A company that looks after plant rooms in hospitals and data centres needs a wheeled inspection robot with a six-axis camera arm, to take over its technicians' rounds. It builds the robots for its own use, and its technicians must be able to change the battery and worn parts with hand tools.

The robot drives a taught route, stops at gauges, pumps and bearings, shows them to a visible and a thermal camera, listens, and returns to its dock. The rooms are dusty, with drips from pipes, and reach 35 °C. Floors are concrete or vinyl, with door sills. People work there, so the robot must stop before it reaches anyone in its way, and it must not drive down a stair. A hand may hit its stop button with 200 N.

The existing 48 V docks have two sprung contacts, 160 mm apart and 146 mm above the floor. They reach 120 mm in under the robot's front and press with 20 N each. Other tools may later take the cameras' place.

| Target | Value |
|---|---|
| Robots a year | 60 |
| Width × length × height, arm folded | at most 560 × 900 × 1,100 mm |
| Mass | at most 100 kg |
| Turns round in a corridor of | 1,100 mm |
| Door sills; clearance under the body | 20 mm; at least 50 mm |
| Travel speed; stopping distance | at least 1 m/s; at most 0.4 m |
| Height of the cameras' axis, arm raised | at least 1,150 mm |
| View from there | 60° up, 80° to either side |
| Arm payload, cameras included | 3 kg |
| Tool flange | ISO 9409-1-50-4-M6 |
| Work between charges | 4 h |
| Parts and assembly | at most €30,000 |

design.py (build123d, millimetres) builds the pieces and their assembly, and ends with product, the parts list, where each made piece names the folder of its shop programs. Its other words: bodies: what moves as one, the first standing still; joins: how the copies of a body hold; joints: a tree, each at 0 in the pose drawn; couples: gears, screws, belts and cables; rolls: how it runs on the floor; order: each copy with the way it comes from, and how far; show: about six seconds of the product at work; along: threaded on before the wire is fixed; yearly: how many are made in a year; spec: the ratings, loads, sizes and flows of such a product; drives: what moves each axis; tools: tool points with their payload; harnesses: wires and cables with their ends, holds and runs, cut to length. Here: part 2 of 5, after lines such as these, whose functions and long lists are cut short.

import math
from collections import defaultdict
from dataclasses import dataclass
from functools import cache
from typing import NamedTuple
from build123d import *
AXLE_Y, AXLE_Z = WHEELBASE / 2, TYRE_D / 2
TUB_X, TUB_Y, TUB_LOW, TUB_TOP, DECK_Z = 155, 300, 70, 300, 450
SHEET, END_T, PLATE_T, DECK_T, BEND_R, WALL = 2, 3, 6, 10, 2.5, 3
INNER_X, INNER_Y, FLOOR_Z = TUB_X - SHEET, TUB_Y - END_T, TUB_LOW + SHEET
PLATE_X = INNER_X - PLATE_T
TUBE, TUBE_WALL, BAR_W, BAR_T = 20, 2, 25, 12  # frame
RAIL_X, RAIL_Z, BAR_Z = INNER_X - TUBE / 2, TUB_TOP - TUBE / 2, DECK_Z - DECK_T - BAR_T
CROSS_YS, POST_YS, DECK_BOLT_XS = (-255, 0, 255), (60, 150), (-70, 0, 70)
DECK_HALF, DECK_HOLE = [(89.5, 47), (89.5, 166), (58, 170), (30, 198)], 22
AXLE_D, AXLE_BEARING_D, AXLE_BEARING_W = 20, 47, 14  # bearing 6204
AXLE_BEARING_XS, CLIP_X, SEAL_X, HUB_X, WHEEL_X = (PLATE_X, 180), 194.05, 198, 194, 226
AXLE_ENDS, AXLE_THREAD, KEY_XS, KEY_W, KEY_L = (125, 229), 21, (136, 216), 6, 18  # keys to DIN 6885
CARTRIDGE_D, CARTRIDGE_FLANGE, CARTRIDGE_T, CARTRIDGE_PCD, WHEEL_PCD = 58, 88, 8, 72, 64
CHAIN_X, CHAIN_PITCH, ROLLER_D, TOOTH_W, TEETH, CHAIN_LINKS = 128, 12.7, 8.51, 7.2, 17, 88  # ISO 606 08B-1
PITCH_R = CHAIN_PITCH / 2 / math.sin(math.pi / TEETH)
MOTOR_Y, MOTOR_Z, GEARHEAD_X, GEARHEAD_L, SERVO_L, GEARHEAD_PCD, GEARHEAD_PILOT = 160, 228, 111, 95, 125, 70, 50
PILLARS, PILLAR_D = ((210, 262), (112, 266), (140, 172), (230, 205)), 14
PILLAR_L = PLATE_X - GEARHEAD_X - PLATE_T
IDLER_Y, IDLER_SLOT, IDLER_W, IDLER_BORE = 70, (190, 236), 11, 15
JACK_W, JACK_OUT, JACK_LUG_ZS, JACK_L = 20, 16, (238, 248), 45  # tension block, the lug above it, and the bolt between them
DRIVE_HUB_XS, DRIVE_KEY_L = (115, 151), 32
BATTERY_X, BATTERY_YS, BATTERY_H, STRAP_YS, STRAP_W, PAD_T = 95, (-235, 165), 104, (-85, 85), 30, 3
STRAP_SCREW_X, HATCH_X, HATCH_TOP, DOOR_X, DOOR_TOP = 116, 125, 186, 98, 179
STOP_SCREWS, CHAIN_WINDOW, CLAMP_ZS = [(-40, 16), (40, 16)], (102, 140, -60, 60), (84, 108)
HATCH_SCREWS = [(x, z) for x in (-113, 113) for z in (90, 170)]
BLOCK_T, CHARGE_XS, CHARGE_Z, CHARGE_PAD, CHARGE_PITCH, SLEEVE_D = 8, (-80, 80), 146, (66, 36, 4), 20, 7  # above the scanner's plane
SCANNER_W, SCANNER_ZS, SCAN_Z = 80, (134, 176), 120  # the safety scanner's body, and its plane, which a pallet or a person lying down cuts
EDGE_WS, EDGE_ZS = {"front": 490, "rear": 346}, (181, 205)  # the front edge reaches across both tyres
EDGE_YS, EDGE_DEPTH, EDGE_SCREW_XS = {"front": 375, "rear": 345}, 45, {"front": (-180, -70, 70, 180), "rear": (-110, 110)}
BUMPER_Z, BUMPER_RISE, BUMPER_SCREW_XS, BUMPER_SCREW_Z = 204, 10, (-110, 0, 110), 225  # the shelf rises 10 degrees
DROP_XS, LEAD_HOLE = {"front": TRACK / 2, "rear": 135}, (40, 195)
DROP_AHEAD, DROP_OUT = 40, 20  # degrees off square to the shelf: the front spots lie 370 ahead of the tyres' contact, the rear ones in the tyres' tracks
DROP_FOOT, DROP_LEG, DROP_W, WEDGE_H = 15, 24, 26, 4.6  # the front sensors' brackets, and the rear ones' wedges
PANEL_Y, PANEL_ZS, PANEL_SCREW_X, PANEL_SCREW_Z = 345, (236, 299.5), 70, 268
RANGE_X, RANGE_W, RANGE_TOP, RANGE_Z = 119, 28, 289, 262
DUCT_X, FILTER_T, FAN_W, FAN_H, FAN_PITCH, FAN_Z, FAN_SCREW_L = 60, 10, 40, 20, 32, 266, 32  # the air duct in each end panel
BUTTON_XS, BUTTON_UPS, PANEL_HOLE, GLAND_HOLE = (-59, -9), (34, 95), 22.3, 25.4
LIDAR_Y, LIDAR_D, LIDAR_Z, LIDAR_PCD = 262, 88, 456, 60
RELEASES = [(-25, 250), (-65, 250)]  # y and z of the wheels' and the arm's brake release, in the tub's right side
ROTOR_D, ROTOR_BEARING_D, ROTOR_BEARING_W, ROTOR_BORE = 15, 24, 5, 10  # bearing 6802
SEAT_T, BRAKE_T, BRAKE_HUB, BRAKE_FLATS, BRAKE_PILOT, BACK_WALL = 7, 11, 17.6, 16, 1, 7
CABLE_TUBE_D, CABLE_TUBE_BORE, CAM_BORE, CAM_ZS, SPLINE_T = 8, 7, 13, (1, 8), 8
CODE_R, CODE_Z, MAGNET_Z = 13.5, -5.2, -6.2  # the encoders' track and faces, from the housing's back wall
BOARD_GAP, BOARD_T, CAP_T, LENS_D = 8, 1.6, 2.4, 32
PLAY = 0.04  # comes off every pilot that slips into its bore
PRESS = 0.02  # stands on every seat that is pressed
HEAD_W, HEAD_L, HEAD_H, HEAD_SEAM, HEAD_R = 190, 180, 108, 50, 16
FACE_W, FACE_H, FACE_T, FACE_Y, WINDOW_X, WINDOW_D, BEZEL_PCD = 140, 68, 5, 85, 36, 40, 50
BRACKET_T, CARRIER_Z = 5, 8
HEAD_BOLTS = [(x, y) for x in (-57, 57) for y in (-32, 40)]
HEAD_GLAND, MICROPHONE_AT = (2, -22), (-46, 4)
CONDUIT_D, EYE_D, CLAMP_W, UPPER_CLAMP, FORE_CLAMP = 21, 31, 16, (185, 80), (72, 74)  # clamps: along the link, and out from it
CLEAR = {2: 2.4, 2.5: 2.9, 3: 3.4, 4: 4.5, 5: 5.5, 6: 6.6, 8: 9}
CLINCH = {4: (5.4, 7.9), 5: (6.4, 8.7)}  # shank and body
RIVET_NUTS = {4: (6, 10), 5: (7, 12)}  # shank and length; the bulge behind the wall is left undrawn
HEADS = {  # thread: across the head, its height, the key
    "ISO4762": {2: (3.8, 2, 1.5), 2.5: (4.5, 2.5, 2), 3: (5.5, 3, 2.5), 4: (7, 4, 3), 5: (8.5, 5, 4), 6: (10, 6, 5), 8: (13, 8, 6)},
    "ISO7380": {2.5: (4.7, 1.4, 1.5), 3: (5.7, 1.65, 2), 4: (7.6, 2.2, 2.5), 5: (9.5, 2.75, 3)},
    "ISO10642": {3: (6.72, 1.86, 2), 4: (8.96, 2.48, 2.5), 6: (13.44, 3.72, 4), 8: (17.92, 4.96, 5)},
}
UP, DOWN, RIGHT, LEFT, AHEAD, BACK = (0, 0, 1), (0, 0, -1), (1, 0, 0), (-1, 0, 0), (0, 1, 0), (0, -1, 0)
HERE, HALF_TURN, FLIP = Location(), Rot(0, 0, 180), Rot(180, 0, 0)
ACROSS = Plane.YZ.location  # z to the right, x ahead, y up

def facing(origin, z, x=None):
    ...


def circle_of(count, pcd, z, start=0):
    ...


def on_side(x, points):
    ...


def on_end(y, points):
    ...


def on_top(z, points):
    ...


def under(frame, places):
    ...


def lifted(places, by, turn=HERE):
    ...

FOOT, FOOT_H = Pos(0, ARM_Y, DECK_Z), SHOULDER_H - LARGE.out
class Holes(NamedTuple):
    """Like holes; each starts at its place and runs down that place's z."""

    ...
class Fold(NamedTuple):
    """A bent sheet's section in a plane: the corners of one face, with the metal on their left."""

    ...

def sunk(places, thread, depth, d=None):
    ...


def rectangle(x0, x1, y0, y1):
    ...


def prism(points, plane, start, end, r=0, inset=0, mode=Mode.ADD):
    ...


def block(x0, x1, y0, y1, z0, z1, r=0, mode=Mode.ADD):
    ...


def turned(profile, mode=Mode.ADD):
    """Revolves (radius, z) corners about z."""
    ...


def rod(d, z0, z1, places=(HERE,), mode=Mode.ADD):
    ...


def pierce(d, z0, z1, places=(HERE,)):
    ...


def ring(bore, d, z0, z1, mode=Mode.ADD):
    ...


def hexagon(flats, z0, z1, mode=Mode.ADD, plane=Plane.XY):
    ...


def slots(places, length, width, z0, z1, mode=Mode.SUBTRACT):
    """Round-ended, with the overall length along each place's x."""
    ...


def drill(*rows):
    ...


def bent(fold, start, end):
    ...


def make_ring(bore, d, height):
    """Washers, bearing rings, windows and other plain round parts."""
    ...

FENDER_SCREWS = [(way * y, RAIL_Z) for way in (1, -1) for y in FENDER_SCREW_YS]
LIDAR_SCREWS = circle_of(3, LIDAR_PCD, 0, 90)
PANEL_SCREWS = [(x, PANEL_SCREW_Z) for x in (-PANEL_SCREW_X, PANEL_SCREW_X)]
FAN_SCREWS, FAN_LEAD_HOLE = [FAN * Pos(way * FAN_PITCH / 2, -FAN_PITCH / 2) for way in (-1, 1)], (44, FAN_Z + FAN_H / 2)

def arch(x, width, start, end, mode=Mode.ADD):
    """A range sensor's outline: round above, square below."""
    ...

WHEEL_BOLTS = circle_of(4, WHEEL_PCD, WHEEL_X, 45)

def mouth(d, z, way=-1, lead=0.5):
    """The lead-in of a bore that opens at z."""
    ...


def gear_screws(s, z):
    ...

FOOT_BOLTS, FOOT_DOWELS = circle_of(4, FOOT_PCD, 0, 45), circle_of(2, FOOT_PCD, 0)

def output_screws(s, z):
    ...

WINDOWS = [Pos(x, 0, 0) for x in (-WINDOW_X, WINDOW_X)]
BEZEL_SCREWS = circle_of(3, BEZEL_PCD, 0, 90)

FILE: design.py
@cache
def make_brake_disc(s):
    with BuildPart() as part:
        with BuildSketch(Plane.XY.offset(s.seat - 9.5)):
            Circle(s.stator_d / 2 - 4)
            with BuildSketch(mode=Mode.SUBTRACT):
                Circle(BRAKE_HUB / 2 + PLAY / 2)
                Rectangle(BRAKE_FLATS + PLAY, 30, mode=Mode.INTERSECT)
        extrude(amount=2)
        chamfer(part.faces().sort_by(Axis.Z)[0].inner_wires()[0].edges(), 0.5)  # finds the shaft's flats while the coil is fed on the bench
    return part.part


def race(s, gap):
    """The crossed rollers on the output ring, which lies round the flexspline's cup; from below."""
    r, z = s.race_r + gap, s.ring_top - 4
    return [(r, z - 4), (r, z - 2), (r + 2, z), (r, z + 2), (r, z + 4)]


def spline_holes(s):
    return [Holes(lifted(gear_screws(s, s.gear_z), 0, FLIP), 3, SPLINE_T, "tap")]


@cache
def make_circular_spline(s):
    with BuildPart() as part:
        ring(s.spline_d + 0.1, s.gear_d - PLAY, s.gear_z, s.gear_z + SPLINE_T)
        drill(*spline_holes(s))
    return part.part


@cache
def make_output_bearing(s):
    r, seal, low, top = (s.gear_d - PLAY) / 2, s.race_r + 3, s.gear_z + SPLINE_T, s.ring_top
    with BuildPart() as part:
        turned([(r, low), (s.race_r + PLAY, low), *race(s, PLAY)[1:], (seal, top), (seal, top + 3), (r, top + 3)])
    return part.part


def make_output_seal(s):
    return make_ring(2 * s.race_r, 2 * s.race_r + 6, 3)


def flexspline_holes(s):
    return [Holes(output_screws(s, s.gear_top), s.output_screw, 8, "tap", True)]


@cache
def make_flexspline(s):
    """The full-length cup with its clamp ring inside, and the output ring over its closed end."""
    cup, floor, bore, boss = s.spline_d / 2, s.ring_top, CABLE_TUBE_D / 2 + 0.5, s.boss_d / 2
    with BuildPart() as part:
        turned([(cup - 0.7, s.gear_z + 1), (cup, s.gear_z + 1), (cup, floor), (boss, floor), (boss, floor + 1), (cup + 1, floor + 1), (cup + 1, floor - 8),
                *race(s, 0)[:-1], (s.race_r, s.gear_top), (bore, s.gear_top), (bore, floor - 8), (boss, floor - 8), (boss, floor - 0.7), (cup - 0.7, floor - 0.7)])
        drill(*flexspline_holes(s))
    return part.part


PULLER_HOLES = [Holes(circle_of(2, CAM_BORE + 6, CAM_ZS[1]), 3, CAM_ZS[1] - CAM_ZS[0], "tap")]


@cache
def make_wave_generator(s):
    low, high = CAM_ZS
    with BuildPart() as part:
        turned([*mouth(CAM_BORE, low, 1, 0.3), (CAM_BORE / 2, high), (s.spline_d / 2 - 0.75, high), (s.spline_d / 2 - 0.75, low)])
        drill(*PULLER_HOLES)
    return part.part


@cache
def make_motor_encoder_ring():
    """An optical code ring, so that the output's magnet is the only one behind the wall. Its hub is pushed on up to the rear bearing."""
    bore, stop = (ROTOR_D - PRESS / 2) / 2, BACK_WALL - ROTOR_BEARING_W
    with BuildPart() as part:
        turned([(bore, -3.3), (CODE_R - 2, -3.3), (CODE_R - 2, CODE_Z), (CODE_R + 2, CODE_Z), (CODE_R + 2, -1.8), (BRAKE_HUB / 2, -1.8), (BRAKE_HUB / 2, stop), (bore, stop)])
    return part.part


@cache
def make_output_encoder_ring():
    """Pushed on flush with the cable tube's end; a puller takes it off again."""
    bore = (CABLE_TUBE_D - PLAY / 2 - PRESS) / 2
    with BuildPart() as part:
        turned([(bore, MAGNET_Z), (10, MAGNET_Z), (10, -4), (4.55, -4), (4.55, -1.2), (bore, -1.2)])
    return part.part


@cache
def make_standoff(thread, flats, length):
    with BuildPart() as part:
        hexagon(flats, 0, length)
        rod(thread, -5, 0)
        pierce(thread, length - 6.5, length)
    return part.part


BOARD_HOLE = 9  # also the width of its notches
TERMINAL_TURN = 145  # on the board, so that each bus terminal faces its wire guide


def board_notches(s):
    """Where the notches for the bus wires and the motor's leads end."""
    return s.bus_r - 1, -s.lead_r - 1.5


@cache
def make_drive_board(s):
    with BuildPart() as part:
        ring(BOARD_HOLE, s.board_d, 0, BOARD_T)
        pierce(2.7, 0, BOARD_T, circle_of(3, s.post_pcd, 0, -90))
        slots([Pos(x + math.copysign(10, x), 0) for x in board_notches(s)], 20 + BOARD_HOLE, BOARD_HOLE, 0, BOARD_T)
    return part.part


GUIDE_H, GUIDE_TIE, BUNDLE_R = 5, 3, 2.1  # the tongue's height, the tie's, and the bundle that lies against it


def wire_guides(s):
    """On the drive board, in its centre hole and in the notch toward the side port."""
    top = Pos(0, 0, s.board - BOARD_T) * FLIP
    return {"centre": top * Rot(0, 0, -90), "side": top * Pos(board_notches(s)[0], 0)}


@cache
def make_wire_guide():
    """An open collar with a tongue. The bus is tied to the tongue, clear of the cable tube's rim, so that no twist reaches its terminals."""
    with BuildPart() as part:
        ring(CABLE_TUBE_BORE, BOARD_HOLE - 0.2, -BOARD_T, 0)
        ring(CABLE_TUBE_BORE, BOARD_HOLE + 2, 0, 1.2)
        block(-4, -BUNDLE_R, -1.8, 1.8, 0, GUIDE_H)
        split(bisect_by=Plane.YZ.offset(1.5), keep=Keep.BOTTOM)
    return part.part


# ---------------------------------------------------------------- head: inside
CAMERA_Z, CAMERA_SCREWS = CARRIER_Z + 3, [(0, 0), (0, 40)]
SWITCH_AT, SWITCH_SCREWS = (44, -58), [(-8, 0), (14, 0)]
ZOOM_AT, THERMAL_AT = (WINDOW_X, 24), (-WINDOW_X, 24)
CARRIER_SCREWS = [Pos(x + u, y + v, CARRIER_Z) * FLIP for (x, y), holes in ((ZOOM_AT, CAMERA_SCREWS), (THERMAL_AT, CAMERA_SCREWS), (SWITCH_AT, SWITCH_SCREWS)) for u, v in holes]
CARRIER_HOLES = [Holes(on_top(CAMERA_Z, HEAD_BOLTS), CLINCH[4][0], 3)]
CAMERA_HOLES, SWITCH_HOLES = ([Holes(lifted(on_top(0, points), 0, FLIP), 3, 6, "tap", True)] for points in (CAMERA_SCREWS, SWITCH_SCREWS))
SWITCH_H, SWITCH_SOCKETS = 22, {"line": ("JST PH 3", -9, -13), "zoom": ("JST PH 6", 13, 9), "thermal": ("JST PH 6", -9, 9)}
CAMERAS = {  # width, rear face, lens, sockets in the rear face
    "Zoom camera": (48, 34, 42, {"io": ("JST PH 6", 12, 12), "audio": ("JST PH 2", -12, 12)}),
    "Thermal camera": (42, 20, 34, {"io": ("JST PH 6", 0, 12)}),
}
WINDOW_STEPS = ((WINDOW_D + 0.2, 2), (37.2, 3.15), (32, FACE_T))  # diameter and depth: window, O-ring, opening
FACE_HOLES = [Holes([window * screw for window in WINDOWS for screw in BEZEL_SCREWS], 3, FACE_T, "tap")]
BEZEL = [(16, 0), (29.5, 0), (29.5, 2), (28.5, 3), (18, 3), (16, 1)]
BEZEL_HOLES = [Holes(lifted(BEZEL_SCREWS, 3), CLEAR[3], 3)]


@cache
def make_camera_carrier():
    with BuildPart() as part:
        block(-66, 66, -74, 72, CARRIER_Z, CAMERA_Z, 5)
        drill(Holes(CARRIER_SCREWS, CLEAR[3], 3), Holes(on_top(CAMERA_Z, [HEAD_GLAND]), 38, 3), Holes(on_top(CAMERA_Z, [MICROPHONE_AT]), 22, 3), *CARRIER_HOLES)
    return part.part


@cache
def make_face_plate():
    with BuildPart() as part:
        block(-FACE_W / 2, FACE_W / 2, -FACE_H / 2, FACE_H / 2, -FACE_T, 0, 4)
        drill(*(Holes(WINDOWS, d, depth, blind=True) for d, depth in WINDOW_STEPS), *FACE_HOLES)
    return part.part


@cache
def make_window_ring():
    with BuildPart() as part:
        turned(BEZEL)
        drill(*BEZEL_HOLES)
    return part.part


def camera_back(name):
    return facing((0, -CAMERAS[name][1], HEAD_SEAM - CAMERA_Z), BACK, RIGHT)


@cache
def make_camera(name):
    width, back, lens_d, sockets = CAMERAS[name]
    axis, nose = HEAD_SEAM - CAMERA_Z, FACE_Y - FACE_T - 4 - ZOOM_AT[1]
    with BuildPart() as part:
        block(-12, 12, -6, 46, 0, axis - lens_d / 2 + 3, 2)
        prism(rectangle(-width / 2, width / 2, axis - width / 2, axis + width / 2), Plane.XZ, 18 - nose, back, 4)
        rod(lens_d, 0, nose, on_end(0, [(0, axis)]))
        pierce(lens_d - 8, nose - 2, nose, on_end(0, [(0, axis)]))
        shrouds(camera_back(name), sockets)
        drill(*CAMERA_HOLES)
    return part.part


@cache
def make_head_switch():
    with BuildPart() as part:
        block(-20, 24, -20, 16, 0, SWITCH_H, 2)
        shrouds(Pos(0, 0, SWITCH_H), SWITCH_SOCKETS)
        drill(*SWITCH_HOLES)
    return part.part


# ---------------------------------------------------------------- chassis
TUB = Fold(Plane.XZ, [(-TUB_X, TUB_TOP), (-TUB_X, TUB_LOW), (TUB_X, TUB_LOW), (TUB_X, TUB_TOP)])
AXLES = [(-AXLE_Y, AXLE_Z), (AXLE_Y, AXLE_Z)]
CARTRIDGE_BOLTS = circle_of(4, CARTRIDGE_PCD, 0, 45)
BATTERY_STOP_AT, RELEASE_FACES = Pos(0, BATTERY_YS[1], FLOOR_Z), dict(zip(("Wheel release", "Arm release"), on_side(TUB_X, RELEASES)))
STRAP_SCREWS = [(x, y) for y in STRAP_YS for x in (-STRAP_SCREW_X, STRAP_SCREW_X)]
DRIVE_PLATE_HOLES = [Holes([axle * bolt for axle in on_side(INNER_X, AXLES) for bolt in CARTRIDGE_BOLTS], 6, PLATE_T, "tap")]
BUMPER_SCREWS = [(x, BUMPER_SCREW_Z) for x in BUMPER_SCREW_XS]
END_WALL_GROMMETS, END_WALL_NUTS = [LEAD_HOLE, FAN_LEAD_HOLE], {4: HATCH_SCREWS, 5: BUMPER_SCREWS}
PLATE_SCREW_XS = (-122, 26)
SIDE_RAIL_HOLES = [Holes(on_side(TUBE / 2, [(y, 0) for y, _ in FENDER_SCREWS]), RIVET_NUTS[5][0], TUBE_WALL)]
CROSS_TUBE_HOLES = [Holes(on_top(TUBE / 2, [(x, 0) for x in PLATE_SCREW_XS]), RIVET_NUTS[4][0], TUBE_WALL)]
POST_HOLES = [Holes(on_side(TUBE / 2, [(0, 0)]), 4, TUBE_WALL)]  # vent
DECK_BAR_HOLES = [Holes(on_top(BAR_T / 2, [(x, 0) for x in DECK_BOLT_XS]), 8, BAR_T, "tap")]
DECK_BOLTS = on_top(DECK_Z, [(x, y) for y in POST_YS for x in DECK_BOLT_XS])
DECK_HOLES = [sunk(DECK_BOLTS, 8, DECK_T), Holes(under(FOOT, FOOT_BOLTS), 8, DECK_T, "tap"), Holes(under(FOOT, FOOT_DOWELS), 6, DECK_T, "ream")]
POST_L = BAR_Z - TUB_TOP


def idler_slot(x, width, depth, turn=HERE):
    low, high = IDLER_SLOT
    slots([turn * facing((x, IDLER_Y, (low + high) / 2), RIGHT, UP)], high - low, width, -depth, 0)


@cache
def make_tub():
    with BuildPart() as part:
        bent(TUB, -TUB_Y, TUB_Y)
        for turn in (HERE, HALF_TURN):
            for places, d in ((on_side(TUB_X, AXLES), CARTRIDGE_D + 1), (lifted(DRIVE_PLATE_HOLES[0].places, SHEET), 7), (on_side(TUB_X, PILLARS), 7), (on_side(TUB_X, FENDER_SCREWS), 8.5)):
                drill(Holes(under(turn, places), d, SHEET))
            idler_slot(TUB_X, 9, SHEET, turn)
            prism(rectangle(*CHAIN_WINDOW), Plane(turn), TUB_LOW, FLOOR_Z, 8, mode=Mode.SUBTRACT)
        drill(Holes(on_top(FLOOR_Z, STRAP_SCREWS), 6, SHEET), Holes(RELEASE_FACES.values(), PANEL_HOLE, SHEET))
        slots([BATTERY_STOP_AT * screw * Rot(0, 0, 90) for screw in on_top(0, STOP_SCREWS)], 9, CLEAR[5], -SHEET, 0)
    return part.part


@cache
def make_end_wall():
    with BuildPart() as part:
        prism([(-INNER_X, FLOOR_Z), (-DOOR_X, FLOOR_Z), (-DOOR_X, DOOR_TOP), (DOOR_X, DOOR_TOP), (DOOR_X, FLOOR_Z), (INNER_X, FLOOR_Z),
               (INNER_X, TUB_TOP), (-INNER_X, TUB_TOP)], Plane.XZ, -TUB_Y, -INNER_Y, BEND_R)
        for points, d in (([(-RANGE_X, RANGE_Z), (RANGE_X, RANGE_Z)], 12.3), (PANEL_SCREWS, 5), (END_WALL_GROMMETS, 12)):
            drill(Holes(on_end(TUB_Y, points), d, END_T))
        drill(*(Holes(on_end(TUB_Y, points), CLINCH[d][0], END_T) for d, points in END_WALL_NUTS.items()))
    return part.part


@cache
def make_drive_plate():
    end = AXLE_Y + 48
    with BuildPart() as part:
        prism([(-end, 86), (end, 86), (end, 276), (30, 276), (30, 215), (-10, 175), (-end, 175)], Plane.YZ, PLATE_X, INNER_X, 8)
        for y0, y1 in ((-145, -10), (10, 120)):
            prism(rectangle(y0, y1, 104, 157), Plane.YZ, PLATE_X, INNER_X, 12, mode=Mode.SUBTRACT)
        for points, d in ((AXLES, CARTRIDGE_D), (PILLARS, CLEAR[6]), ([(MOTOR_Y, MOTOR_Z)], 60)):
            drill(Holes(on_side(INNER_X, points), d, PLATE_T))
        drill(*DRIVE_PLATE_HOLES)
        idler_slot(INNER_X, 8.5, PLATE_T)
    return part.part


def square_tube(plane, length, holes):
    with BuildPart() as part:
        for inset, mode in ((0, Mode.ADD), (TUBE_WALL, Mode.SUBTRACT)):
            prism(rectangle(-TUBE / 2, TUBE / 2, -TUBE / 2, TUBE / 2), plane, -length / 2, length / 2, 3, inset, mode)
        drill(*holes)
    return part.part


@cache
def make_side_rail():
    return square_tube(Plane.XZ, 2 * INNER_Y, SIDE_RAIL_HOLES)


@cache
def make_cross_tube():
    return square_tube(Plane.YZ, 2 * RAIL_X - TUBE, CROSS_TUBE_HOLES)


@cache
def make_post():
    return square_tube(Plane.XY, POST_L, POST_HOLES)


@cache
def make_deck_bar():
    with BuildPart() as part:
        Box(2 * INNER_X, BAR_W, BAR_T)
        drill(*DECK_BAR_HOLES)
    return part.part


@cache
def make_arm_deck():
    with BuildPart() as part:
        prism([*DECK_HALF, *((-x, y) for x, y in DECK_HALF[::-1])], Plane.XY, DECK_Z - DECK_T, DECK_Z, 8)
        drill(Holes([FOOT], DECK_HOLE, DECK_T), *DECK_HOLES)
    return part.part


STRAP_TOP, STRAP_FOOT = FLOOR_Z + BATTERY_H + PAD_T, FLOOR_Z
STRAP_HALF = [(BATTERY_X + 1, STRAP_TOP), (BATTERY_X + 1, STRAP_FOOT), (STRAP_SCREW_X + 10, STRAP_FOOT)]
STRAP = Fold(Plane.XZ, [*((-x, z) for x, z in STRAP_HALF[::-1]), *STRAP_HALF])
BATTERY_STOP = Fold(Plane.YZ, [(0, 24), (0, 0), (28, 0)])
BATTERY_CLAMP = Fold(Plane.YZ, [(PAD_T - BATTERY_YS[0], CLAMP_ZS[1]), (PAD_T - BATTERY_YS[0], CLAMP_ZS[0]), (TUB_Y, CLAMP_ZS[0]), (TUB_Y, CLAMP_ZS[1])])
CHARGE_SCREWS = on_top(0, [(0, CHARGE_PITCH / 2), (0, -CHARGE_PITCH / 2)])
CHARGE_PLACES = on_end(TUB_Y + BLOCK_T, [(x, CHARGE_Z) for x in CHARGE_XS])
CHARGE_PAD_HOLES = [sunk(lifted(CHARGE_SCREWS, CHARGE_PAD[2]), 4, CHARGE_PAD[2])]
SCANNER_BACK = facing((0, TUB_Y + BLOCK_T, sum(SCANNER_ZS) / 2), BACK, RIGHT)
SCANNER_SCREWS = [SCANNER_BACK * Pos(x, y) for x in (-32, 32) for y in (-13, 13)]
CHARGE_BLOCK_HOLES = [Holes([*on_end(TUB_Y + BLOCK_T, HATCH_SCREWS), *lifted(SCANNER_SCREWS, 0, FLIP)], CLEAR[4], BLOCK_T),
                      Holes([pad * screw for pad in CHARGE_PLACES for screw in CHARGE_SCREWS], SLEEVE_D + 0.1, BLOCK_T)]


@cache
def make_battery_strap():
    with BuildPart() as part:
        bent(STRAP, -STRAP_W / 2, STRAP_W / 2)
        drill(Holes(on_top(STRAP_FOOT + SHEET, [(-STRAP_SCREW_X, 0), (STRAP_SCREW_X, 0)]), 6.4, SHEET))
    return part.part


@cache
def make_battery_stop():
    with BuildPart() as part:
        bent(BATTERY_STOP, -70, 70)
        drill(Holes(on_top(SHEET, STOP_SCREWS), CLINCH[5][0], SHEET))
    return part.part


@cache
def make_battery_clamp():  # on the hatch; it presses the battery against its stop
    with BuildPart() as part:
        bent(BATTERY_CLAMP, -70, 70)
    return part.part


@cache
def make_chain_hatch():  # under the chain's connecting link
    with BuildPart() as part:
        block(CHAIN_WINDOW[0] - 7, CHAIN_WINDOW[1] + 7, STRAP_YS[0] - 10, STRAP_YS[1] + 10, TUB_LOW - SHEET, TUB_LOW, 6)
        drill(Holes(on_top(TUB_LOW, [(STRAP_SCREW_X, y) for y in STRAP_YS]), 6, SHEET))
    return part.part


@cache
def make_battery_hatch():
    with BuildPart() as part:
        prism(rectangle(-HATCH_X, HATCH_X, TUB_LOW, HATCH_TOP), Plane.XZ, -TUB_Y - SHEET, -TUB_Y, 6)
        drill(Holes(on_end(TUB_Y + SHEET, HATCH_SCREWS), CLEAR[4], SHEET))
    return part.part


@cache
def make_charging_block():
    with BuildPart() as part:
        prism(rectangle(-HATCH_X, HATCH_X, TUB_LOW, HATCH_TOP), Plane.XZ, -TUB_Y - BLOCK_T, -TUB_Y, 6)
        prism(rectangle(-23, 23, -12, 12), Plane(SCANNER_BACK), 0, BLOCK_T, 4, mode=Mode.SUBTRACT)  # for the scanner's plugs
        drill(*CHARGE_BLOCK_HOLES)
    return part.part


@cache
def make_charging_pad():
    length, width, thickness = CHARGE_PAD
    with BuildPart() as part:
        block(-length / 2, length / 2, -width / 2, width / 2, 0, thickness, 5)
        drill(*CHARGE_PAD_HOLES)
    return part.part


def on_shelf(y):
    return y, BUMPER_Z + (y - TUB_Y) * math.tan(math.radians(BUMPER_RISE))


def bumper(end):
    nose = EDGE_YS[end] - SHEET
    return Fold(Plane.YZ, [(TUB_Y, BUMPER_SCREW_Z + 9), on_shelf(TUB_Y), on_shelf(nose), (nose, EDGE_ZS[0] + 1)])


def under_shelf(end, x):
    return Pos(x, *on_shelf(EDGE_YS[end] - 21)) * Rot(BUMPER_RISE, 0, 0) * FLIP


DROP_SEATS = {end: [under_shelf(end, way * x) for way in (-1, 1)] for end, x in DROP_XS.items()}
DROP_SLANT, DROP_SCREWS = Rot(DROP_AHEAD, 0, 0), on_top(0, [(x, 5 - DROP_FOOT) for x in (-7, 7)])
DROP_BRACKET = Fold(Plane.YZ, [(-DROP_FOOT, 0), (0, 0), tuple((DROP_SLANT * Pos(0, DROP_LEG + 11)).position)[1:]])
DROP_FACE, DROP_BRACKET_HOLES = DROP_SLANT * Pos(0, DROP_LEG, SHEET), [Holes(lifted(DROP_SCREWS, 0, FLIP), 3, SHEET, "tap")]
WEDGE_GRIP = 2 * WEDGE_H + SHEET / math.cos(math.radians(DROP_OUT))


def drop_faces(end):
    """The shoulders of a bumper's two drop sensors: z along the beam, x outward."""
    wedged = Pos(0, 0, -SHEET / 2) * Rot(0, DROP_OUT, 0) * Pos(0, 0, WEDGE_GRIP / 2)
    return [seat * (DROP_FACE * turn if end == "front" else turn * wedged) for seat, turn in zip(DROP_SEATS[end], (HALF_TURN, HERE))]


def edge_holes(end):
    return [Holes(lifted(on_end(EDGE_YS[end], [(x, sum(EDGE_ZS) / 2) for x in EDGE_SCREW_XS[end]]), 0, FLIP), 4, 7, "tap", True)]


@cache
def make_bumper_bracket(end):
    root, wing = TUB_X - 5, DROP_XS[end] + 15
    with BuildPart() as part:
        bent(bumper(end), -wing, wing)
        for way in (-1, 1) * (wing > root):  # room for the tyres
            prism([(way * x, y) for x, y in ((root, -20), (root, 18), (root + 12, 30), (wing + 9, 30), (wing + 9, -20))],
                  Plane(Pos(0, *on_shelf(TUB_Y)) * Rot(BUMPER_RISE, 0, 0)), -5, 50, 4, mode=Mode.SUBTRACT)
        drill(Holes(on_end(TUB_Y + SHEET, BUMPER_SCREWS), CLEAR[5], SHEET), Holes(lifted(edge_holes(end)[0].places, SHEET), CLEAR[4], SHEET))
        drill(Holes(on_end(EDGE_YS[end], [LEAD_HOLE]), 12, SHEET))
        if end == "front":
            drill(Holes([seat * screw for seat in DROP_SEATS[end] for screw in DROP_SCREWS], CLEAR[3], SHEET))
        else:
            slots(DROP_SEATS[end], 14, 12.3, -SHEET - 1, 1)
    return part.part


@cache
def make_drop_bracket():
    with BuildPart() as part:
        bent(DROP_BRACKET, -DROP_W / 2, DROP_W / 2)
        drill(Holes([DROP_FACE], 12.3, SHEET), *DROP_BRACKET_HOLES)
    return part.part


@cache
def make_drop_wedge():  # one lies on each side of the shelf
    with BuildPart() as part:
        ring(12.4, 20, 0, 2 * WEDGE_H)
        split(bisect_by=Plane(Pos(0, 0, WEDGE_H) * Rot(0, DROP_OUT, 0)), keep=Keep.BOTTOM)
    return part.part


@cache
def make_contact_edge(end):
    with BuildPart() as part:
        block(-EDGE_WS[end] / 2, EDGE_WS[end] / 2, EDGE_YS[end], EDGE_YS[end] + EDGE_DEPTH, *EDGE_ZS)
        fillet(part.faces().sort_by(Axis.Y)[-1].edges(), 9)
        drill(*edge_holes(end))
    return part.part


# ---------------------------------------------------------------- wheel drives
CARTRIDGE_END, CARTRIDGE_FACE = SEAL_X + 7, TUB_X + CARTRIDGE_T
CARTRIDGE_OUTER = [(CARTRIDGE_D / 2 - 1, CARTRIDGE_END), (CARTRIDGE_D / 2, CARTRIDGE_END - 1), (CARTRIDGE_D / 2, CARTRIDGE_FACE), (CARTRIDGE_FLANGE / 2, CARTRIDGE_FACE), (CARTRIDGE_FLANGE / 2, TUB_X)]
CARTRIDGE_INNER = [(CARTRIDGE_D / 2 - 1, PLATE_X - 3), ((CARTRIDGE_D - 2 * PLAY) / 2, PLATE_X - 2), ((CARTRIDGE_D - 2 * PLAY) / 2, TUB_X), CARTRIDGE_OUTER[-1]]
CARTRIDGE_BORE = [*mouth(AXLE_BEARING_D + PLAY / 2, CARTRIDGE_END, lead=0.8), (AXLE_BEARING_D / 2 + PLAY / 4, PLATE_X), (21, PLATE_X), (21, PLATE_X - 3)]  # G7: the outer rings slide in
SPACER_X = PLATE_X + AXLE_BEARING_W
SPACER = (42, AXLE_BEARING_D - 0.2, AXLE_BEARING_XS[1] - SPACER_X)  # between the outer rings: bore, outside and length
CARTRIDGE_HOLES = [Holes(lifted(CARTRIDGE_BOLTS, TUB_X, FLIP), CLEAR[6], CARTRIDGE_T)]
CLIP_GROOVE = (49.5, 1.85)  # DIN 472, 47 x 1.75
HUB_T, HUB_END = 10, AXLE_ENDS[1] + 1
HUB_INNER = [(14, HUB_X), (15, HUB_X + 2), (15, CARTRIDGE_END + 2), (20, CARTRIDGE_END + 2), (20, WHEEL_X - HUB_T), (41, WHEEL_X - HUB_T), (41, WHEEL_X)]
HUB_OUTER = [(19, HUB_END), (19.95, HUB_END - 1), (19.95, WHEEL_X), HUB_INNER[-1]]
HUB_BORE = [*mouth(AXLE_D, HUB_X, 1), (AXLE_D / 2, HUB_END)]
HUB_HOLES = [Holes(WHEEL_BOLTS, 8, HUB_T, "tap")]
KEY_FLOOR, KEY_ROOF = 6.5, 12.8
GEARHEAD_BOLTS = circle_of(4, GEARHEAD_PCD, 0, 0)
MOTOR_PLATE_OUTLINE = [(100, 278), (100, 200), (126, 160), (160, 160), (243, 192), (243, 225), (222, 278)]
MOTOR_PLATE_HOLES = [sunk(under(on_side(GEARHEAD_X + PLATE_T, [(MOTOR_Y, MOTOR_Z)])[0], GEARHEAD_BOLTS), 6, PLATE_T)]
GEARHEAD_HOLES = [Holes(lifted(GEARHEAD_BOLTS, GEARHEAD_X), 6, 12, "tap", True)]
PILLAR_HOLES = [Holes([Pos(0, 0, PILLAR_L)], 6, PILLAR_L, "tap")]
IDLER_X = CHAIN_X - IDLER_W / 2
IDLER_STUD = [(IDLER_BORE / 2 - 0.5, IDLER_X + 0.2), (IDLER_BORE / 2, IDLER_X + 0.7), (IDLER_BORE / 2, IDLER_X + IDLER_W), (10, IDLER_X + IDLER_W), (18, IDLER_X + IDLER_W + 6), (18, PLATE_X)]
IDLER_STUD_HOLES = [Holes([Pos(0, 0, PLATE_X)], 8, PLATE_X - IDLER_STUD[0][1], "tap")]
SERVO_X = GEARHEAD_X - GEARHEAD_L


def axle_end(way):
    """From a threaded tip to the shoulder between the bearings; way is 1 at the wheel and -1 at the sprocket."""
    end, seat = AXLE_ENDS[way > 0], AXLE_BEARING_XS[way > 0] + AXLE_BEARING_W * (way > 0)
    tip, shoulder, slip, tight = end + way * AXLE_THREAD, seat - way * AXLE_BEARING_W, (AXLE_D - PLAY) / 2, (AXLE_D + PRESS / 2) / 2
    return [(4.8, tip), (6, tip - way * 1.2), (6, end), (slip - 0.5, end), (slip, end - way * 0.5), (slip, seat + way), (tight, seat), (tight, shoulder), (12.5, shoulder)]


AXLE_RELIEF, AXLE_WASHER_T = (9.4, 3), 4


@cache
def make_axle():
    inner, outer = axle_end(-1), axle_end(1)
    with BuildPart() as part:
        turned([(0, inner[0][1]), *inner, *outer[::-1], (0, outer[0][1])])
        for z in (AXLE_ENDS[0] - AXLE_RELIEF[1], AXLE_ENDS[1]):
            ring(AXLE_RELIEF[0], 14, z, z + AXLE_RELIEF[1], Mode.SUBTRACT)
        slots([facing((0, 0, z), RIGHT, UP) for z in KEY_XS], KEY_L, KEY_W, KEY_FLOOR, AXLE_D)
    return part.part


@cache
def make_key(length):
    with BuildPart() as part:
        slots([facing((0, 0, 0), RIGHT, UP)], length, KEY_W, KEY_FLOOR, KEY_FLOOR + KEY_W, Mode.ADD)
    return part.part


@cache
def make_bearing_housing():
    with BuildPart() as part:
        turned([*CARTRIDGE_OUTER, *CARTRIDGE_INNER[-2::-1], *CARTRIDGE_BORE[::-1]])
        pierce(CLIP_GROOVE[0], HUB_X, HUB_X + CLIP_GROOVE[1])
        drill(*CARTRIDGE_HOLES)
    return part.part


@cache
def make_hub():
    with BuildPart() as part:
        turned([*HUB_INNER, *HUB_OUTER[-2::-1], *HUB_BORE[::-1]])
        block(0, KEY_ROOF, -KEY_W / 2, KEY_W / 2, HUB_X, HUB_END, mode=Mode.SUBTRACT)
        drill(*HUB_HOLES)
    return part.part


@cache
def make_motor_plate():
    with BuildPart() as part:
        prism(MOTOR_PLATE_OUTLINE, Plane.YZ, GEARHEAD_X, GEARHEAD_X + PLATE_T, 10)
        for points, d in (([(MOTOR_Y, MOTOR_Z)], GEARHEAD_PILOT), (PILLARS, CLEAR[6])):
            drill(Holes(on_side(GEARHEAD_X + PLATE_T, points), d, PLATE_T))
        drill(*MOTOR_PLATE_HOLES)
    return part.part


def make_pillar():
    return make_ring(6, PILLAR_D, PILLAR_L)


@cache
def make_idler_stud():
    with BuildPart() as part:
        turned([(4, IDLER_STUD[0][1]), *IDLER_STUD, (4, PLATE_X)])
    return part.part

TENSION_BLOCK_HOLES = [Holes([Pos(0, 0, JACK_OUT / 2)], 8.5, JACK_OUT)]
LUG_H = JACK_LUG_ZS[1] - JACK_LUG_ZS[0]
TENSION_LUG_HOLES = [Holes([Pos(0, 0, LUG_H / 2)], 6, LUG_H, "tap")]


@cache
def make_tension_block():
    with BuildPart() as part:
        Box(JACK_W, JACK_W, JACK_OUT)
        drill(*TENSION_BLOCK_HOLES)
    return part.part


@cache
def make_tension_lug():
    with BuildPart() as part:
        Box(JACK_OUT, JACK_W, LUG_H)
        drill(*TENSION_LUG_HOLES)
    return part.part


def chain_path(idler_z):
    """For each sprocket in turn: its centre, its sense, the angle at which the chain meets it, and the links on it and after it."""
    wheels = [(Vector(AXLES[0]), 1), (Vector(AXLES[1]), 1), (Vector(MOTOR_Y, MOTOR_Z), 1), (Vector(IDLER_Y, idler_z), -1)]
    spans = []
    for (a, sense), (b, next_sense) in zip(wheels, wheels[1:] + wheels[:1]):
        skew = math.asin((sense - next_sense) * PITCH_R / (b - a).length)
        spans.append((math.degrees(math.atan2(b.Y - a.Y, b.X - a.X) + skew), (b - a).length * math.cos(skew) / CHAIN_PITCH))
    return [(centre, sense, come - 90 * sense, sense * (go - come) % 360 * TEETH / 360, links)
            for (centre, sense), (come, _), (go, links) in zip(wheels, spans[-1:] + spans[:-1], spans)]


def tensioned():
    """With the idler at the height at which the chain is taut: the rollers, and each sprocket's place with a gap under a roller."""
    low, high = IDLER_SLOT
    for _ in range(30):
        middle = (low + high) / 2
        low, high = (middle, high) if sum(on + after for *_, on, after in chain_path(middle)) > CHAIN_LINKS else (low, middle)
    rollers, sprockets, run = [], [], 0.5
    for centre, sense, meet, on, after in chain_path(high):
        sprockets.append(ACROSS * Pos(centre) * Rot(0, 0, meet + sense * run * 360 / TEETH))
        while run < on + after:
            spoke = Pos(centre) * Rot(0, 0, meet + sense * min(run, on) * 360 / TEETH)
            rollers.append((spoke * Pos(PITCH_R, sense * max(run - on, 0) * CHAIN_PITCH)).position)
            run += 1
        run -= on + after
    return rollers, sprockets


ROLLERS, (REAR_AXLE, FRONT_AXLE, MOTOR_SHAFT, IDLER) = tensioned()
MOTOR = ACROSS * Pos(MOTOR_Y, MOTOR_Z)


@cache
def make_chain():
    links = [Pos((a + b) / 2) * Rot(0, 0, math.degrees(math.atan2(b.Y - a.Y, b.X - a.X))) for a, b in zip(ROLLERS, ROLLERS[1:] + ROLLERS[:1])]
    with BuildPart() as part:
        with BuildSketch(Plane.XY.offset(CHAIN_X - 7), Plane.XY.offset(CHAIN_X + 3.9)):
            with Locations(*ROLLERS):
                Circle(5.9)
            with Locations(*links):
                Rectangle(CHAIN_PITCH / 2, 8)
        extrude(amount=3.1)
        rod(ROLLER_D, CHAIN_X - 4, CHAIN_X + 4, [Pos(roller) for roller in ROLLERS])
    return part.part


def sprocket_teeth():
    with BuildSketch() as gap:
        Circle(ROLLER_D / 2 + 0.1)
        Polygon((-1.8, -3.9), (8, -8.5), (8, 8.5), (-1.8, 3.9), align=None)
    with BuildSketch(Plane.XY.offset(CHAIN_X)) as rim:
        Circle(PITCH_R + 2.4)
        with PolarLocations(PITCH_R, TEETH):
            add(gap.sketch, mode=Mode.SUBTRACT)
    extrude(rim.sketch, TOOTH_W / 2, both=True)


SPROCKET_X = CHAIN_X - TOOTH_W / 2
SPROCKET_HOLES = [Holes([facing((21, 0, KEY_XS[0] + 2), RIGHT)], 6, 21 - KEY_ROOF, "tap")]


@cache
def make_sprocket(start, end):
    with BuildPart() as part:
        sprocket_teeth()
        turned([(0, start), (21, start), (21, PLATE_X - 4), (14, PLATE_X - 4), (14, end), (0, end)] if end == PLATE_X else rectangle(0, 21, start, end))
        pierce(AXLE_D, start, end)
        block(0, KEY_ROOF, -KEY_W / 2, KEY_W / 2, start, end, mode=Mode.SUBTRACT)
        drill(*SPROCKET_HOLES)
    return part.part


@cache
def make_idler():
    with BuildPart() as part:
        sprocket_teeth()
        rod(38, IDLER_X + 0.5, IDLER_X + IDLER_W - 0.5)
        pierce(22.06, IDLER_X, IDLER_X + IDLER_W)
        pierce(28.06, CHAIN_X - 3.03, CHAIN_X + 3.03)
    return part.part


@cache
def make_idler_race():
    with BuildPart() as part:
        ring(IDLER_BORE, 22, IDLER_X, IDLER_X + IDLER_W)
        ring(20, 28, CHAIN_X - 3, CHAIN_X + 3)
    return part.part


@cache
def make_gearhead():
    with BuildPart() as part:
        rod(80, SERVO_X + 18, GEARHEAD_X)
        rod(GEARHEAD_PILOT - PLAY, GEARHEAD_X, GEARHEAD_X + 3)
        block(-32, 32, -32, 32, SERVO_X, SERVO_X + 18, 6)  # for a 60 mm servo flange
        pierce(AXLE_D + PLAY, GEARHEAD_X - 30, GEARHEAD_X + 3)
        pierce(56.1, GEARHEAD_X - 60.05, GEARHEAD_X - 29.95)
        drill(*GEARHEAD_HOLES)
    return part.part


@cache
def make_gearhead_shaft():
    with BuildPart() as part:
        rod(56, GEARHEAD_X - 60, GEARHEAD_X - 30)
        rod(AXLE_D - PLAY / 2, GEARHEAD_X - 30, DRIVE_HUB_XS[1])
        slots([facing((0, 0, sum(DRIVE_HUB_XS) / 2), RIGHT, UP)], DRIVE_KEY_L, KEY_W, KEY_FLOOR, AXLE_D)
    return part.part


@cache
def make_wheel_servo():
    tail = SERVO_X - SERVO_L
    with BuildPart() as part:
        block(-30, 30, -30, 30, tail + 18, SERVO_X)
        chamfer(part.edges().filter_by(Axis.Z), 6)
        block(-28, 28, -28, 28, tail, tail + 18, 10)
        shrouds(SERVO_TOP, SERVO_SOCKETS)
    return part.part


# ---------------------------------------------------------------- electrics
PLUGS = {  # across, and the depth to which its socket is drawn
    "XT60": (15.5, 8.2, 2), "XT30": (10.2, 5.2, 6), "Mega-Fit 2x3": (18.4, 13, 11), "Mini-Fit 2x2": (9.6, 9.6, 9),
    "RJ45": (13.5, 13, 2), "SMA": (8, 8, 4), "ferrule": (5, 5, 6),
    **{f"Micro-Fit 2x{n}": (0.9 + 3 * n, 6.9, 6) for n in (2, 3, 4)},
    **{f"JST XH {n}": (2.3 + 2.5 * n, 5.7, 5) for n in (2, 3, 4)},
    **{f"JST PH {n}": (1.8 + 2 * n, 4.5, 4.5) for n in (2, 3, 6)},
    **{f"pluggable 3.81 {n}": (0.8 + 3.81 * n, 11, 6) for n in (2, 4, 6, 8)},
}
SHROUD_H, PLATE_Z = 3, TUB_TOP + SHEET
SERVO_TOP = facing((0, 30, SERVO_X), AHEAD, DOWN)
SERVO_SOCKETS = {"power": ("Mega-Fit 2x3", 72, 0), "encoder": ("JST XH 4", 97, 0)}
BATTERY_FACE = facing((0, BATTERY_YS[0], 145), BACK, RIGHT)
BATTERY_SOCKETS = {"power": ("XT60", -68, 0), "charge": ("XT30", -42, 0), "key": ("JST XH 2", -12, 0), "reserve": ("JST XH 4", 12, 0)}


class Unit(NamedTuple):
    """A bought box on the electronics plate, with two screw ears and its sockets on top."""

    what: str
    at: tuple
    size: tuple
    grams: int
    finish: str
    sockets: dict

    @property
    def place(self):
        return Pos(*self.at, PLATE_Z)

    @property
    def ears(self):
        return [Pos(way * (self.size[0] / 2 - 10), way * (self.size[1] / 2 + 5)) for way in (-1, 1)]


CONTACTOR_SOCKETS = {"in": ("ferrule", -8, -12), "out": ("ferrule", 8, -12), "coil": ("JST XH 4", 0, 12)}
UNITS = {
    "Wheel driver-1": Unit("dual servo driver 48 V, 2 x 15 A, 30 A peak, CANopen, with a two-channel safe torque off, a safely limited speed that is lifted only while both sides run ahead, a two-channel safe output for speed, "
                           "brake outputs, and a release input that opens the brakes with the torque off",
                           (-52, -10), (124, 60, 36), 620, "black anodised aluminium", {
        "power": ("XT60", -10, -18), "can": ("JST XH 3", -40, -18), "left": ("Mega-Fit 2x3", 22, -18), "left encoder": ("JST XH 4", 46, -18),
        "right": ("Mega-Fit 2x3", -28, 18), "right encoder": ("JST XH 4", -50, 18), "release": ("JST XH 2", 50, 2), "safety": ("Micro-Fit 2x4", 48, 18)}),
    "Computer-1": Unit("fanless computer 12 V 25 W with CAN, Ethernet and audio", (-58, 86), (110, 90, 42), 850, "dark grey paint", {
        "power": ("Micro-Fit 2x2", 20, -32), "lan": ("RJ45", 42, 10), "imu": ("JST XH 4", 36, 34), "speaker": ("JST XH 2", 14, 34)}),
    "Arm controller-1": Unit("six-axis arm controller 48 V 15 A with brake chopper, a powered single-pair Ethernet line to the tool, a two-channel safe output for the folded pose, "
                             "and a release input that opens the brakes with the windings shorted",
                             (72, 92), (104, 90, 42), 780, "aluminium", {
        "power": ("XT30", -38, -32), "can": ("JST XH 3", -18, -32), "tool": ("JST XH 2", 2, -32), "release": ("JST XH 2", 22, -32), "lan": ("RJ45", 34, 10),
        "bus": ("XT30", -8, 36), "bus CAN": ("JST XH 2", -24, 36), "line": ("JST PH 3", -39, 36), "safety": ("JST XH 4", -8, -16)}),
    "Router-1": Unit("4G and Wi-Fi router with five Ethernet ports, 12 V 6 W", (70, 200), (104, 62, 28), 290, "aluminium", {
        "power": ("JST XH 2", 0, 12), "computer": ("RJ45", -36, -18), "service": ("RJ45", 12, -18), "lidar": ("RJ45", -12, -18), "head": ("RJ45", 36, -18),
        "scanner": ("RJ45", -18, 12), "whip": ("SMA", -38, 10), "stub": ("SMA", 24, 10)}),
    "Safety relay-1": Unit("safety controller 24 V for a stop button, two contact edges, a laser scanner with field switching, two two-channel inputs, a two-channel output and an interlock, "
                           "with contactor monitoring and on-delay", (88, -14), (70, 78, 45), 300, "yellow plastic", {
        "power": ("pluggable 3.81 4", -24, -29), "coils": ("pluggable 3.81 8", 8, -29), "reset": ("pluggable 3.81 2", -24, -10), "stop": ("pluggable 3.81 4", 0, -10),
        "rear edge": ("pluggable 3.81 2", 24, -10), "wheels": ("pluggable 3.81 8", -14, 10), "front edge": ("pluggable 3.81 2", 24, 10),
        "arm": ("pluggable 3.81 4", -22, 29), "scanner": ("pluggable 3.81 6", 14, 29)}),
    **{f"Contactor-{n}": Unit("DC contactor 60 V 50 A with mirror contact, coil 24 V 3 W with suppressor", (x, -100), (34, 44, 44), 190, "black plastic", CONTACTOR_SOCKETS) for n, x in ((1, 71), (2, 111))},
    "Converter 12 V-1": Unit("DC converter 48 V to 12 V 100 W", (63, -210), (40, 50, 30), 150, "aluminium", {"io": ("Mini-Fit 2x2", 0, 15)}),
    "Converter 24 V-1": Unit("DC converter 48 V to 24 V 75 W", (108, -210), (40, 50, 22), 110, "aluminium", {"io": ("Mini-Fit 2x2", -8, 15)}),
    "Inertial unit-1": Unit("six-axis inertial unit 5 V", (-16, 178), (36, 36, 20), 60, "red paint", {"io": ("JST XH 4", 0, 0)}),
    "Speaker-1": Unit("boxed speaker 8 ohm 5 W", (-74, 212), (56, 46, 28), 140, "black plastic", {"io": ("JST XH 2", 20, -16)}),
}
BASE_BOARD, BASE_BOARD_SIZE = Pos(-40, -122, TUB_TOP + 10), (170, 120)
BASE_BOARD_POSTS = on_top(0, [(x, y) for x in (-80, 0, 80) for y in (-55, 55)])
TIES = {"left": [(-123, y) for y in (-30, 35, 110, 215)], "centre": [(38, -28), (9, 45), (9, 120), (10, 200)], "right": [(24, -215)]}  # bridges for cable ties
MOUNT_H, RELEASE_SLOT, BUMPER_PLUG = 4.5, (21, -27), (88, 288, 228)
ELECTRONICS_SCREWS = on_top(PLATE_Z, [(x, y) for x in PLATE_SCREW_XS for y in CROSS_YS])
ELECTRONICS_HOLES = [Holes([unit.place * ear for unit in UNITS.values() for ear in unit.ears], CLINCH[4][0], SHEET)]


def socket(plug, mouth_at):
    w, h, depth = PLUGS[plug]
    prism(rectangle(-w / 2 - 0.2, w / 2 + 0.2, -h / 2 - 0.2, h / 2 + 0.2), Plane(mouth_at), -depth, 0, mode=Mode.SUBTRACT)


def shrouds(top, sockets):
    for plug, x, y in sockets.values():
        w, h, _ = PLUGS[plug]
        prism(rectangle(-w / 2 - 1.5, w / 2 + 1.5, -h / 2 - 1.5, h / 2 + 1.5), Plane(top * Pos(x, y)), 0, SHROUD_H)
        socket(plug, top * Pos(x, y, SHROUD_H))


@cache
def make_unit(copy):
    unit = UNITS[copy]
    x, y, z = unit.size[0] / 2, unit.size[1] / 2, unit.size[2]
    with BuildPart() as part:
        block(-x, x, -y - 10, y + 10, 0, SHEET, 3)
        block(-x, x, -y, y, SHEET, z, 2)
        if "plastic" not in unit.finish:
            with Locations(*(Pos(side, 0, high) for side in (-x, x) for high in range(7, z - 3, 6))):
                Box(4, 2 * y, 3, mode=Mode.SUBTRACT)
        shrouds(Pos(0, 0, z), unit.sockets)
        pierce(CLEAR[4], 0, SHEET, unit.ears)
    return part.part


@cache
def make_electronics_plate():
    with BuildPart() as part:
        block(-131, 131, -267, 267, TUB_TOP, PLATE_Z, 6)
        slots([turn * Pos(-74, MOTOR_Y - 2, TUB_TOP) for turn in (HERE, HALF_TURN)], 62, 30, 0, SHEET)
        slots([Pos(*RELEASE_SLOT, TUB_TOP) * Rot(0, 0, 90)], 36, 16, 0, SHEET)
        slots([Pos(x + side, y, TUB_TOP) * Rot(0, 0, 90) for row in TIES.values() for x, y in row for side in (-3.5, 3.5)], 8, 3, 0, SHEET)
        drill(Holes(ELECTRONICS_SCREWS, 5, SHEET), *ELECTRONICS_HOLES)
        pierce(4.2, -10, 0, under(BASE_BOARD, BASE_BOARD_POSTS))
    return part.part


@cache
def make_base_board():
    x, y = (v / 2 for v in BASE_BOARD_SIZE)
    with BuildPart() as part:
        block(-x, x, -y, y, 0, BOARD_T, 3)
        pierce(3.2, 0, BOARD_T, BASE_BOARD_POSTS)
    return part.part


@cache
def make_battery():
    with BuildPart() as part:
        block(-BATTERY_X, BATTERY_X, *BATTERY_YS, FLOOR_Z, FLOOR_Z + BATTERY_H, 5)
        chamfer(part.faces().sort_by(Axis.Z)[-1].edges(), 2)
        shrouds(BATTERY_FACE, BATTERY_SOCKETS)
        with BuildPart():  # handle
            block(-60, 60, BATTERY_YS[0] - 42, BATTERY_YS[0] + 20, 116, 128, 14)
            block(-50, 50, BATTERY_YS[0] - 32, BATTERY_YS[0] + 10, 116, 128, 6, Mode.SUBTRACT)
    return part.part


@cache
def make_battery_slide():
    """Under each strap, half a millimetre above the battery, with a ramp at both edges."""
    half, low = STRAP_W / 2, STRAP_TOP - PAD_T + 0.5
    with BuildPart() as part:
        prism([(-half, STRAP_TOP), (-half, low + 2), (6 - half, low), (half - 6, low), (half, low + 2), (half, STRAP_TOP)], Plane.YZ, 10 - BATTERY_X, BATTERY_X - 10)
    return part.part


@cache
def make_fan():
    """It blows along z, toward its struts."""
    half, top = FAN_W / 2, FAN_H / 2
    with BuildPart() as part:
        block(-half, half, -half, half, -top, top, 3)
        pierce(FAN_W - 2, -top, top)
        with Locations(*circle_of(4, 29, top - 1)):
            Box(10.5, 2, 2)
        rod(20, 1 - top, top)
        with Locations(*lifted(circle_of(5, 26, -1), 0, Rot(50, 0, 0))):
            Box(9, 13, 1)
        pierce(CLEAR[3], -top, top, circle_of(4, FAN_PITCH * math.sqrt(2), 0, 45))
    return part.part


# ---------------------------------------------------------------- panel parts and sensors
class Fitting(NamedTuple):
    """A round panel part: what stands on the panel's face at z = 0, and the thread behind it."""

    what: str
    head: list
    thread: int
    length: float
    grams: int
    finish: str
    plug: str = ""  # its socket, at the end of the thread
    second: str = ""  # another beside it

    @property
    def sockets(self):
        back = Pos(0, 0, -self.length) * FLIP
        return [(self.plug, back * Pos(0, -4)), (self.second, back * Pos(0, 5))] if self.second else [(self.plug, back)]


PANEL_THREADS = {12: (1, 17, 4), 22: (1, 26, 3), 25: (1.5, 30, 5)}  # pitch, and the nut's flats and height
GLAND_KNEE, GLAND_L = 17, 32
GLAND_NECK = Pos(0, 0, GLAND_KNEE) * Rot(0, 45, 0)
PUSH = [(13, 0), (13, 1.5), (11.5, 3), (9, 3), (9, 2), (8.5, 2), (8.5, 4)]
FITTINGS = {
    "Stop button": Fitting("emergency stop button 22 mm, three break contacts, 60 V 2 A", [(15, 0), (15, 12), (11, 14), (11, 30), (20, 32), (20, 42), (15, 48), (6, 50)], 22, 30, 70, "#5a1512 plastic", "JST XH 4", "JST XH 2"),
    "Power button": Fitting("latching push switch 22 mm with amber lens", PUSH, 22, 20, 30, "#d9a05b plastic", "JST XH 2"),
    "Reset button": Fitting("push switch 22 mm", PUSH, 22, 20, 30, "#6d716e plastic", "JST XH 2"),
    "Wheel release": Fitting("hold-to-run key switch 22 mm with spring return, 60 V 2 A, IP65", [(14, 0), (14, 3), (11, 5), (11, 9), (10, 10)], 22, 20, 45, "nickel", "JST XH 2"),
    "Arm release": Fitting("hold-to-run push switch 22 mm, 60 V 2 A, IP65", PUSH, 22, 20, 30, "black plastic", "JST XH 2"),
    "Charge socket": Fitting("two-pole panel socket 60 V 10 A with cap", [(12.5, 0), (12.5, 2), (9, 2), (9, 11), (8, 12)], 22, 16, 30, "dark grey plastic", "XT30"),
    "Service socket": Fitting("Ethernet panel socket with cap", [(12.5, 0), (12.5, 2), (10, 2), (10, 5), (9, 6)], 22, 16, 25, "dark grey plastic", "RJ45"),
    "Beacon": Fitting("LED beacon 24 V 2 W", [(19, 0), (19, 8), (21, 12), (21, 58), (18, 58), (18, 53)], 22, 16, 70, "light grey plastic", "JST XH 2"),
    "Stub aerial": Fitting("Wi-Fi stub antenna", [(16, 0), (16, 14), (13, 18), (12.5, 57), (9, 61)], 12, 12, 60, "black plastic", "SMA"),
    "Whip aerial": Fitting("4G antenna", [(12, 0), (12, 14), (11, 16), (10, 84), (6, 90)], 12, 12, 60, "white plastic", "SMA"),
    "Microphone": Fitting("outdoor microphone", [(13, 0), (13, 36), (11, 46), (6, 50)], 12, 16, 45, "black plastic"),
    "Drop sensor": Fitting("time-of-flight drop sensor 24 V, range 600", [(10, 0), (10, 22), (8, 24)], 12, 16, 25, "black plastic"),
    "Conduit gland": Fitting("swivelling gland M25 for 21 mm conduit, 45 degrees, with a reducing insert that grips the 2 mm cable", [(17, 0), (17, 6), (14.5, 7), (14.5, GLAND_KNEE)], 25, 15, 30, "black plastic"),
}
DETECTOR_TAIL, RANGE_TAIL, LIDAR_SOCKETS = 14, 20, {"lan": ("RJ45", 0, 4), "power": ("JST XH 2", 0, -9)}
LIDAR_HOLES, SCANNER_HOLES = ([Holes(places, 4, 7, "tap", True)] for places in (lifted(LIDAR_SCREWS, 0, FLIP), SCANNER_SCREWS))
SCANNER_SOCKETS = {"lan": ("RJ45", -11, 0), "safety": ("Micro-Fit 2x3", 11, 0)}


@cache
def make_fitting(name):
    f = FITTINGS[name]
    with BuildPart() as part:
        turned([(0, -f.length), (f.thread / 2, -f.length), (f.thread / 2, 0), *f.head, (0, f.head[-1][1])])
        for plug, place in f.sockets * bool(f.plug):
            socket(plug, place)
    return part.part


@cache
def make_wheel_release():
    with BuildPart() as part:
        add(make_fitting("Wheel release"))
        block(-1, 1, -4.5, 4.5, 2, 12, mode=Mode.SUBTRACT)  # keyway
    return part.part


@cache
def make_conduit_gland():
    knee = Pos(0, 0, GLAND_KNEE) * Rot(90, 0, 0)
    with BuildPart() as part:
        add(make_fitting("Conduit gland"))
        with Locations(knee):
            Sphere(15.5)
        rod(29, 0, 12, [GLAND_NECK])
        rod(32, 12, GLAND_L, [GLAND_NECK])
        pierce(18, -20, GLAND_KNEE)
        with Locations(knee):
            Sphere(11, mode=Mode.SUBTRACT)
        pierce(18, 0, 12, [GLAND_NECK])
        pierce(CONDUIT_D, 12, GLAND_L, [GLAND_NECK])
    return part.part


@cache
def make_beacon_lens():
    with BuildPart() as part:
        rod(36, 53, 84)
        fillet(part.edges().sort_by(Axis.Z)[-1], 13)
    return part.part


@cache
def make_gas_detector():
    with BuildPart() as part:
        block(-21, 23, -20, 60, 0, 62, 4)
        fillet(part.faces().sort_by(Axis.Z)[-1].edges(), 3)
        rod(25, -DETECTOR_TAIL, 0)
        socket("JST XH 3", Pos(0, 0, -DETECTOR_TAIL) * FLIP)
    return part.part


@cache
def make_gas_inlet():
    with BuildPart() as part:
        rod(17, 0, 10, on_end(60, [(-8, 52), (10, 52)]))
        block(-3, 5, 60, 65, 12, 56)
    return part.part


@cache
def make_range_sensor():
    with BuildPart() as part:
        arch(0, RANGE_W, TUB_Y, PANEL_Y + 1)
        rod(12, -12, 0, on_end(TUB_Y, [(0, RANGE_Z)]))
        rod(6, -RANGE_TAIL, 0, on_end(TUB_Y, [(0, RANGE_Z)]))
        pierce(16, -1, 1, on_end(PANEL_Y, [(0, RANGE_Z - 12), (0, RANGE_Z + 12)]))
    return part.part


@cache
def make_lidar():
    r = LIDAR_D / 2 - 2
    with BuildPart() as part:
        turned([(0, 0), (r, 0), (r, 34), (r - 2, 36), (r - 4, 64), (r - 3, 65), (r - 3, 71), (r - 7, 74), (0, 74)])
        shrouds(FLIP, LIDAR_SOCKETS)
        drill(*LIDAR_HOLES)
    return part.part


@cache
def make_safety_scanner():
    """It hangs window down under the front bumper, and ends 7 mm behind the contact edge's full overtravel"""
    half, y, (low, high) = SCANNER_W / 2, TUB_Y + BLOCK_T, SCANNER_ZS
    with BuildPart() as part:
        block(-half, half, y, y + SCANNER_W, low, high)
        fillet(part.edges().filter_by(Axis.Z).group_by(Axis.Y)[-1], 25)
        with Locations((0, y + half, SCAN_Z)):
            Cone(half - 9, half - 3, 2 * (low - SCAN_Z))
        rod(SCANNER_W - 14, -6, 0, [Pos(0, y + half, 2 * SCAN_Z - low)])
        shrouds(SCANNER_BACK, SCANNER_SOCKETS)
        drill(*SCANNER_HOLES)
    return part.part


# ---------------------------------------------------------------- standard parts
@cache
def make_screw(standard, thread, length):
    (d, high, key), r, tip = HEADS[standard][thread], thread / 2, 0.1 * thread
    head = {"ISO4762": [(r, 0), (d / 2, 0), (d / 2, 0.9 * high), (0.45 * d, high)],
            "ISO7380": [(r, 0), (d / 2, 0), (d / 2, 0.15 * high), (0.45 * d, 0.4 * high), (0.21 * d, high)],
            "ISO10642": [(r, -high), (d / 2, 0)]}[standard]
    top = head[-1][1]
    with BuildPart() as part:
        turned([(0, -length), (r - tip, -length), (r, tip - length), *head, (0, top)])
        hexagon(key, top - 0.55 * high, top, Mode.SUBTRACT)
    return part.part


@cache
def make_tapping_screw():
    with BuildPart() as part:
        turned([(0, -FAN_SCREW_L), (0.3, -FAN_SCREW_L), (1.45, 2.3 - FAN_SCREW_L), (1.45, 0), (2.75, 0), (2.75, 1.4), (1.8, 2.4), (0, 2.4)])
        slots([HERE, Rot(0, 0, 90)], 3, 0.6, 1.1, 2.4)
    return part.part


@cache
def make_jack_bolt():
    with BuildPart() as part:
        rod(6, -JACK_L, 0)
        chamfer(part.edges().sort_by(Axis.Z)[0], 0.6)
        hexagon(10, 0, 4)
    return part.part


@cache
def make_nut(thread, flats, high, collar=0):
    with BuildPart() as part:
        hexagon(flats, 0, high)
        if collar:
            rod(0.9 * flats, high, high + collar)
        pierce(thread, 0, high + collar)
    return part.part


def ball_track(d, width):
    return [(d / 2, 0), (d / 2, 0.3 * width), (d / 2 - 0.08 * width, width / 2), (d / 2, 0.7 * width), (d / 2, width)]


@cache
def make_bearing_ring(track, other, width):
    """A ball bearing's inner ring, or its outer ring with the balls; other is the bore or the outside."""
    with BuildPart() as part:
        turned([*ball_track(track, width), (other / 2, width), (other / 2, 0)])
    return part.part


@cache
def make_clinch_nut(thread):
    shank, body = CLINCH[thread]
    with BuildPart() as part:
        ring(thread, shank, -0.9, 0)
        ring(thread, body, 0, 2)
    return part.part


@cache
def make_rivet_nut(thread):
    shank, length = RIVET_NUTS[thread]
    with BuildPart() as part:
        ring(thread, shank, -length, 0)
    return part.part
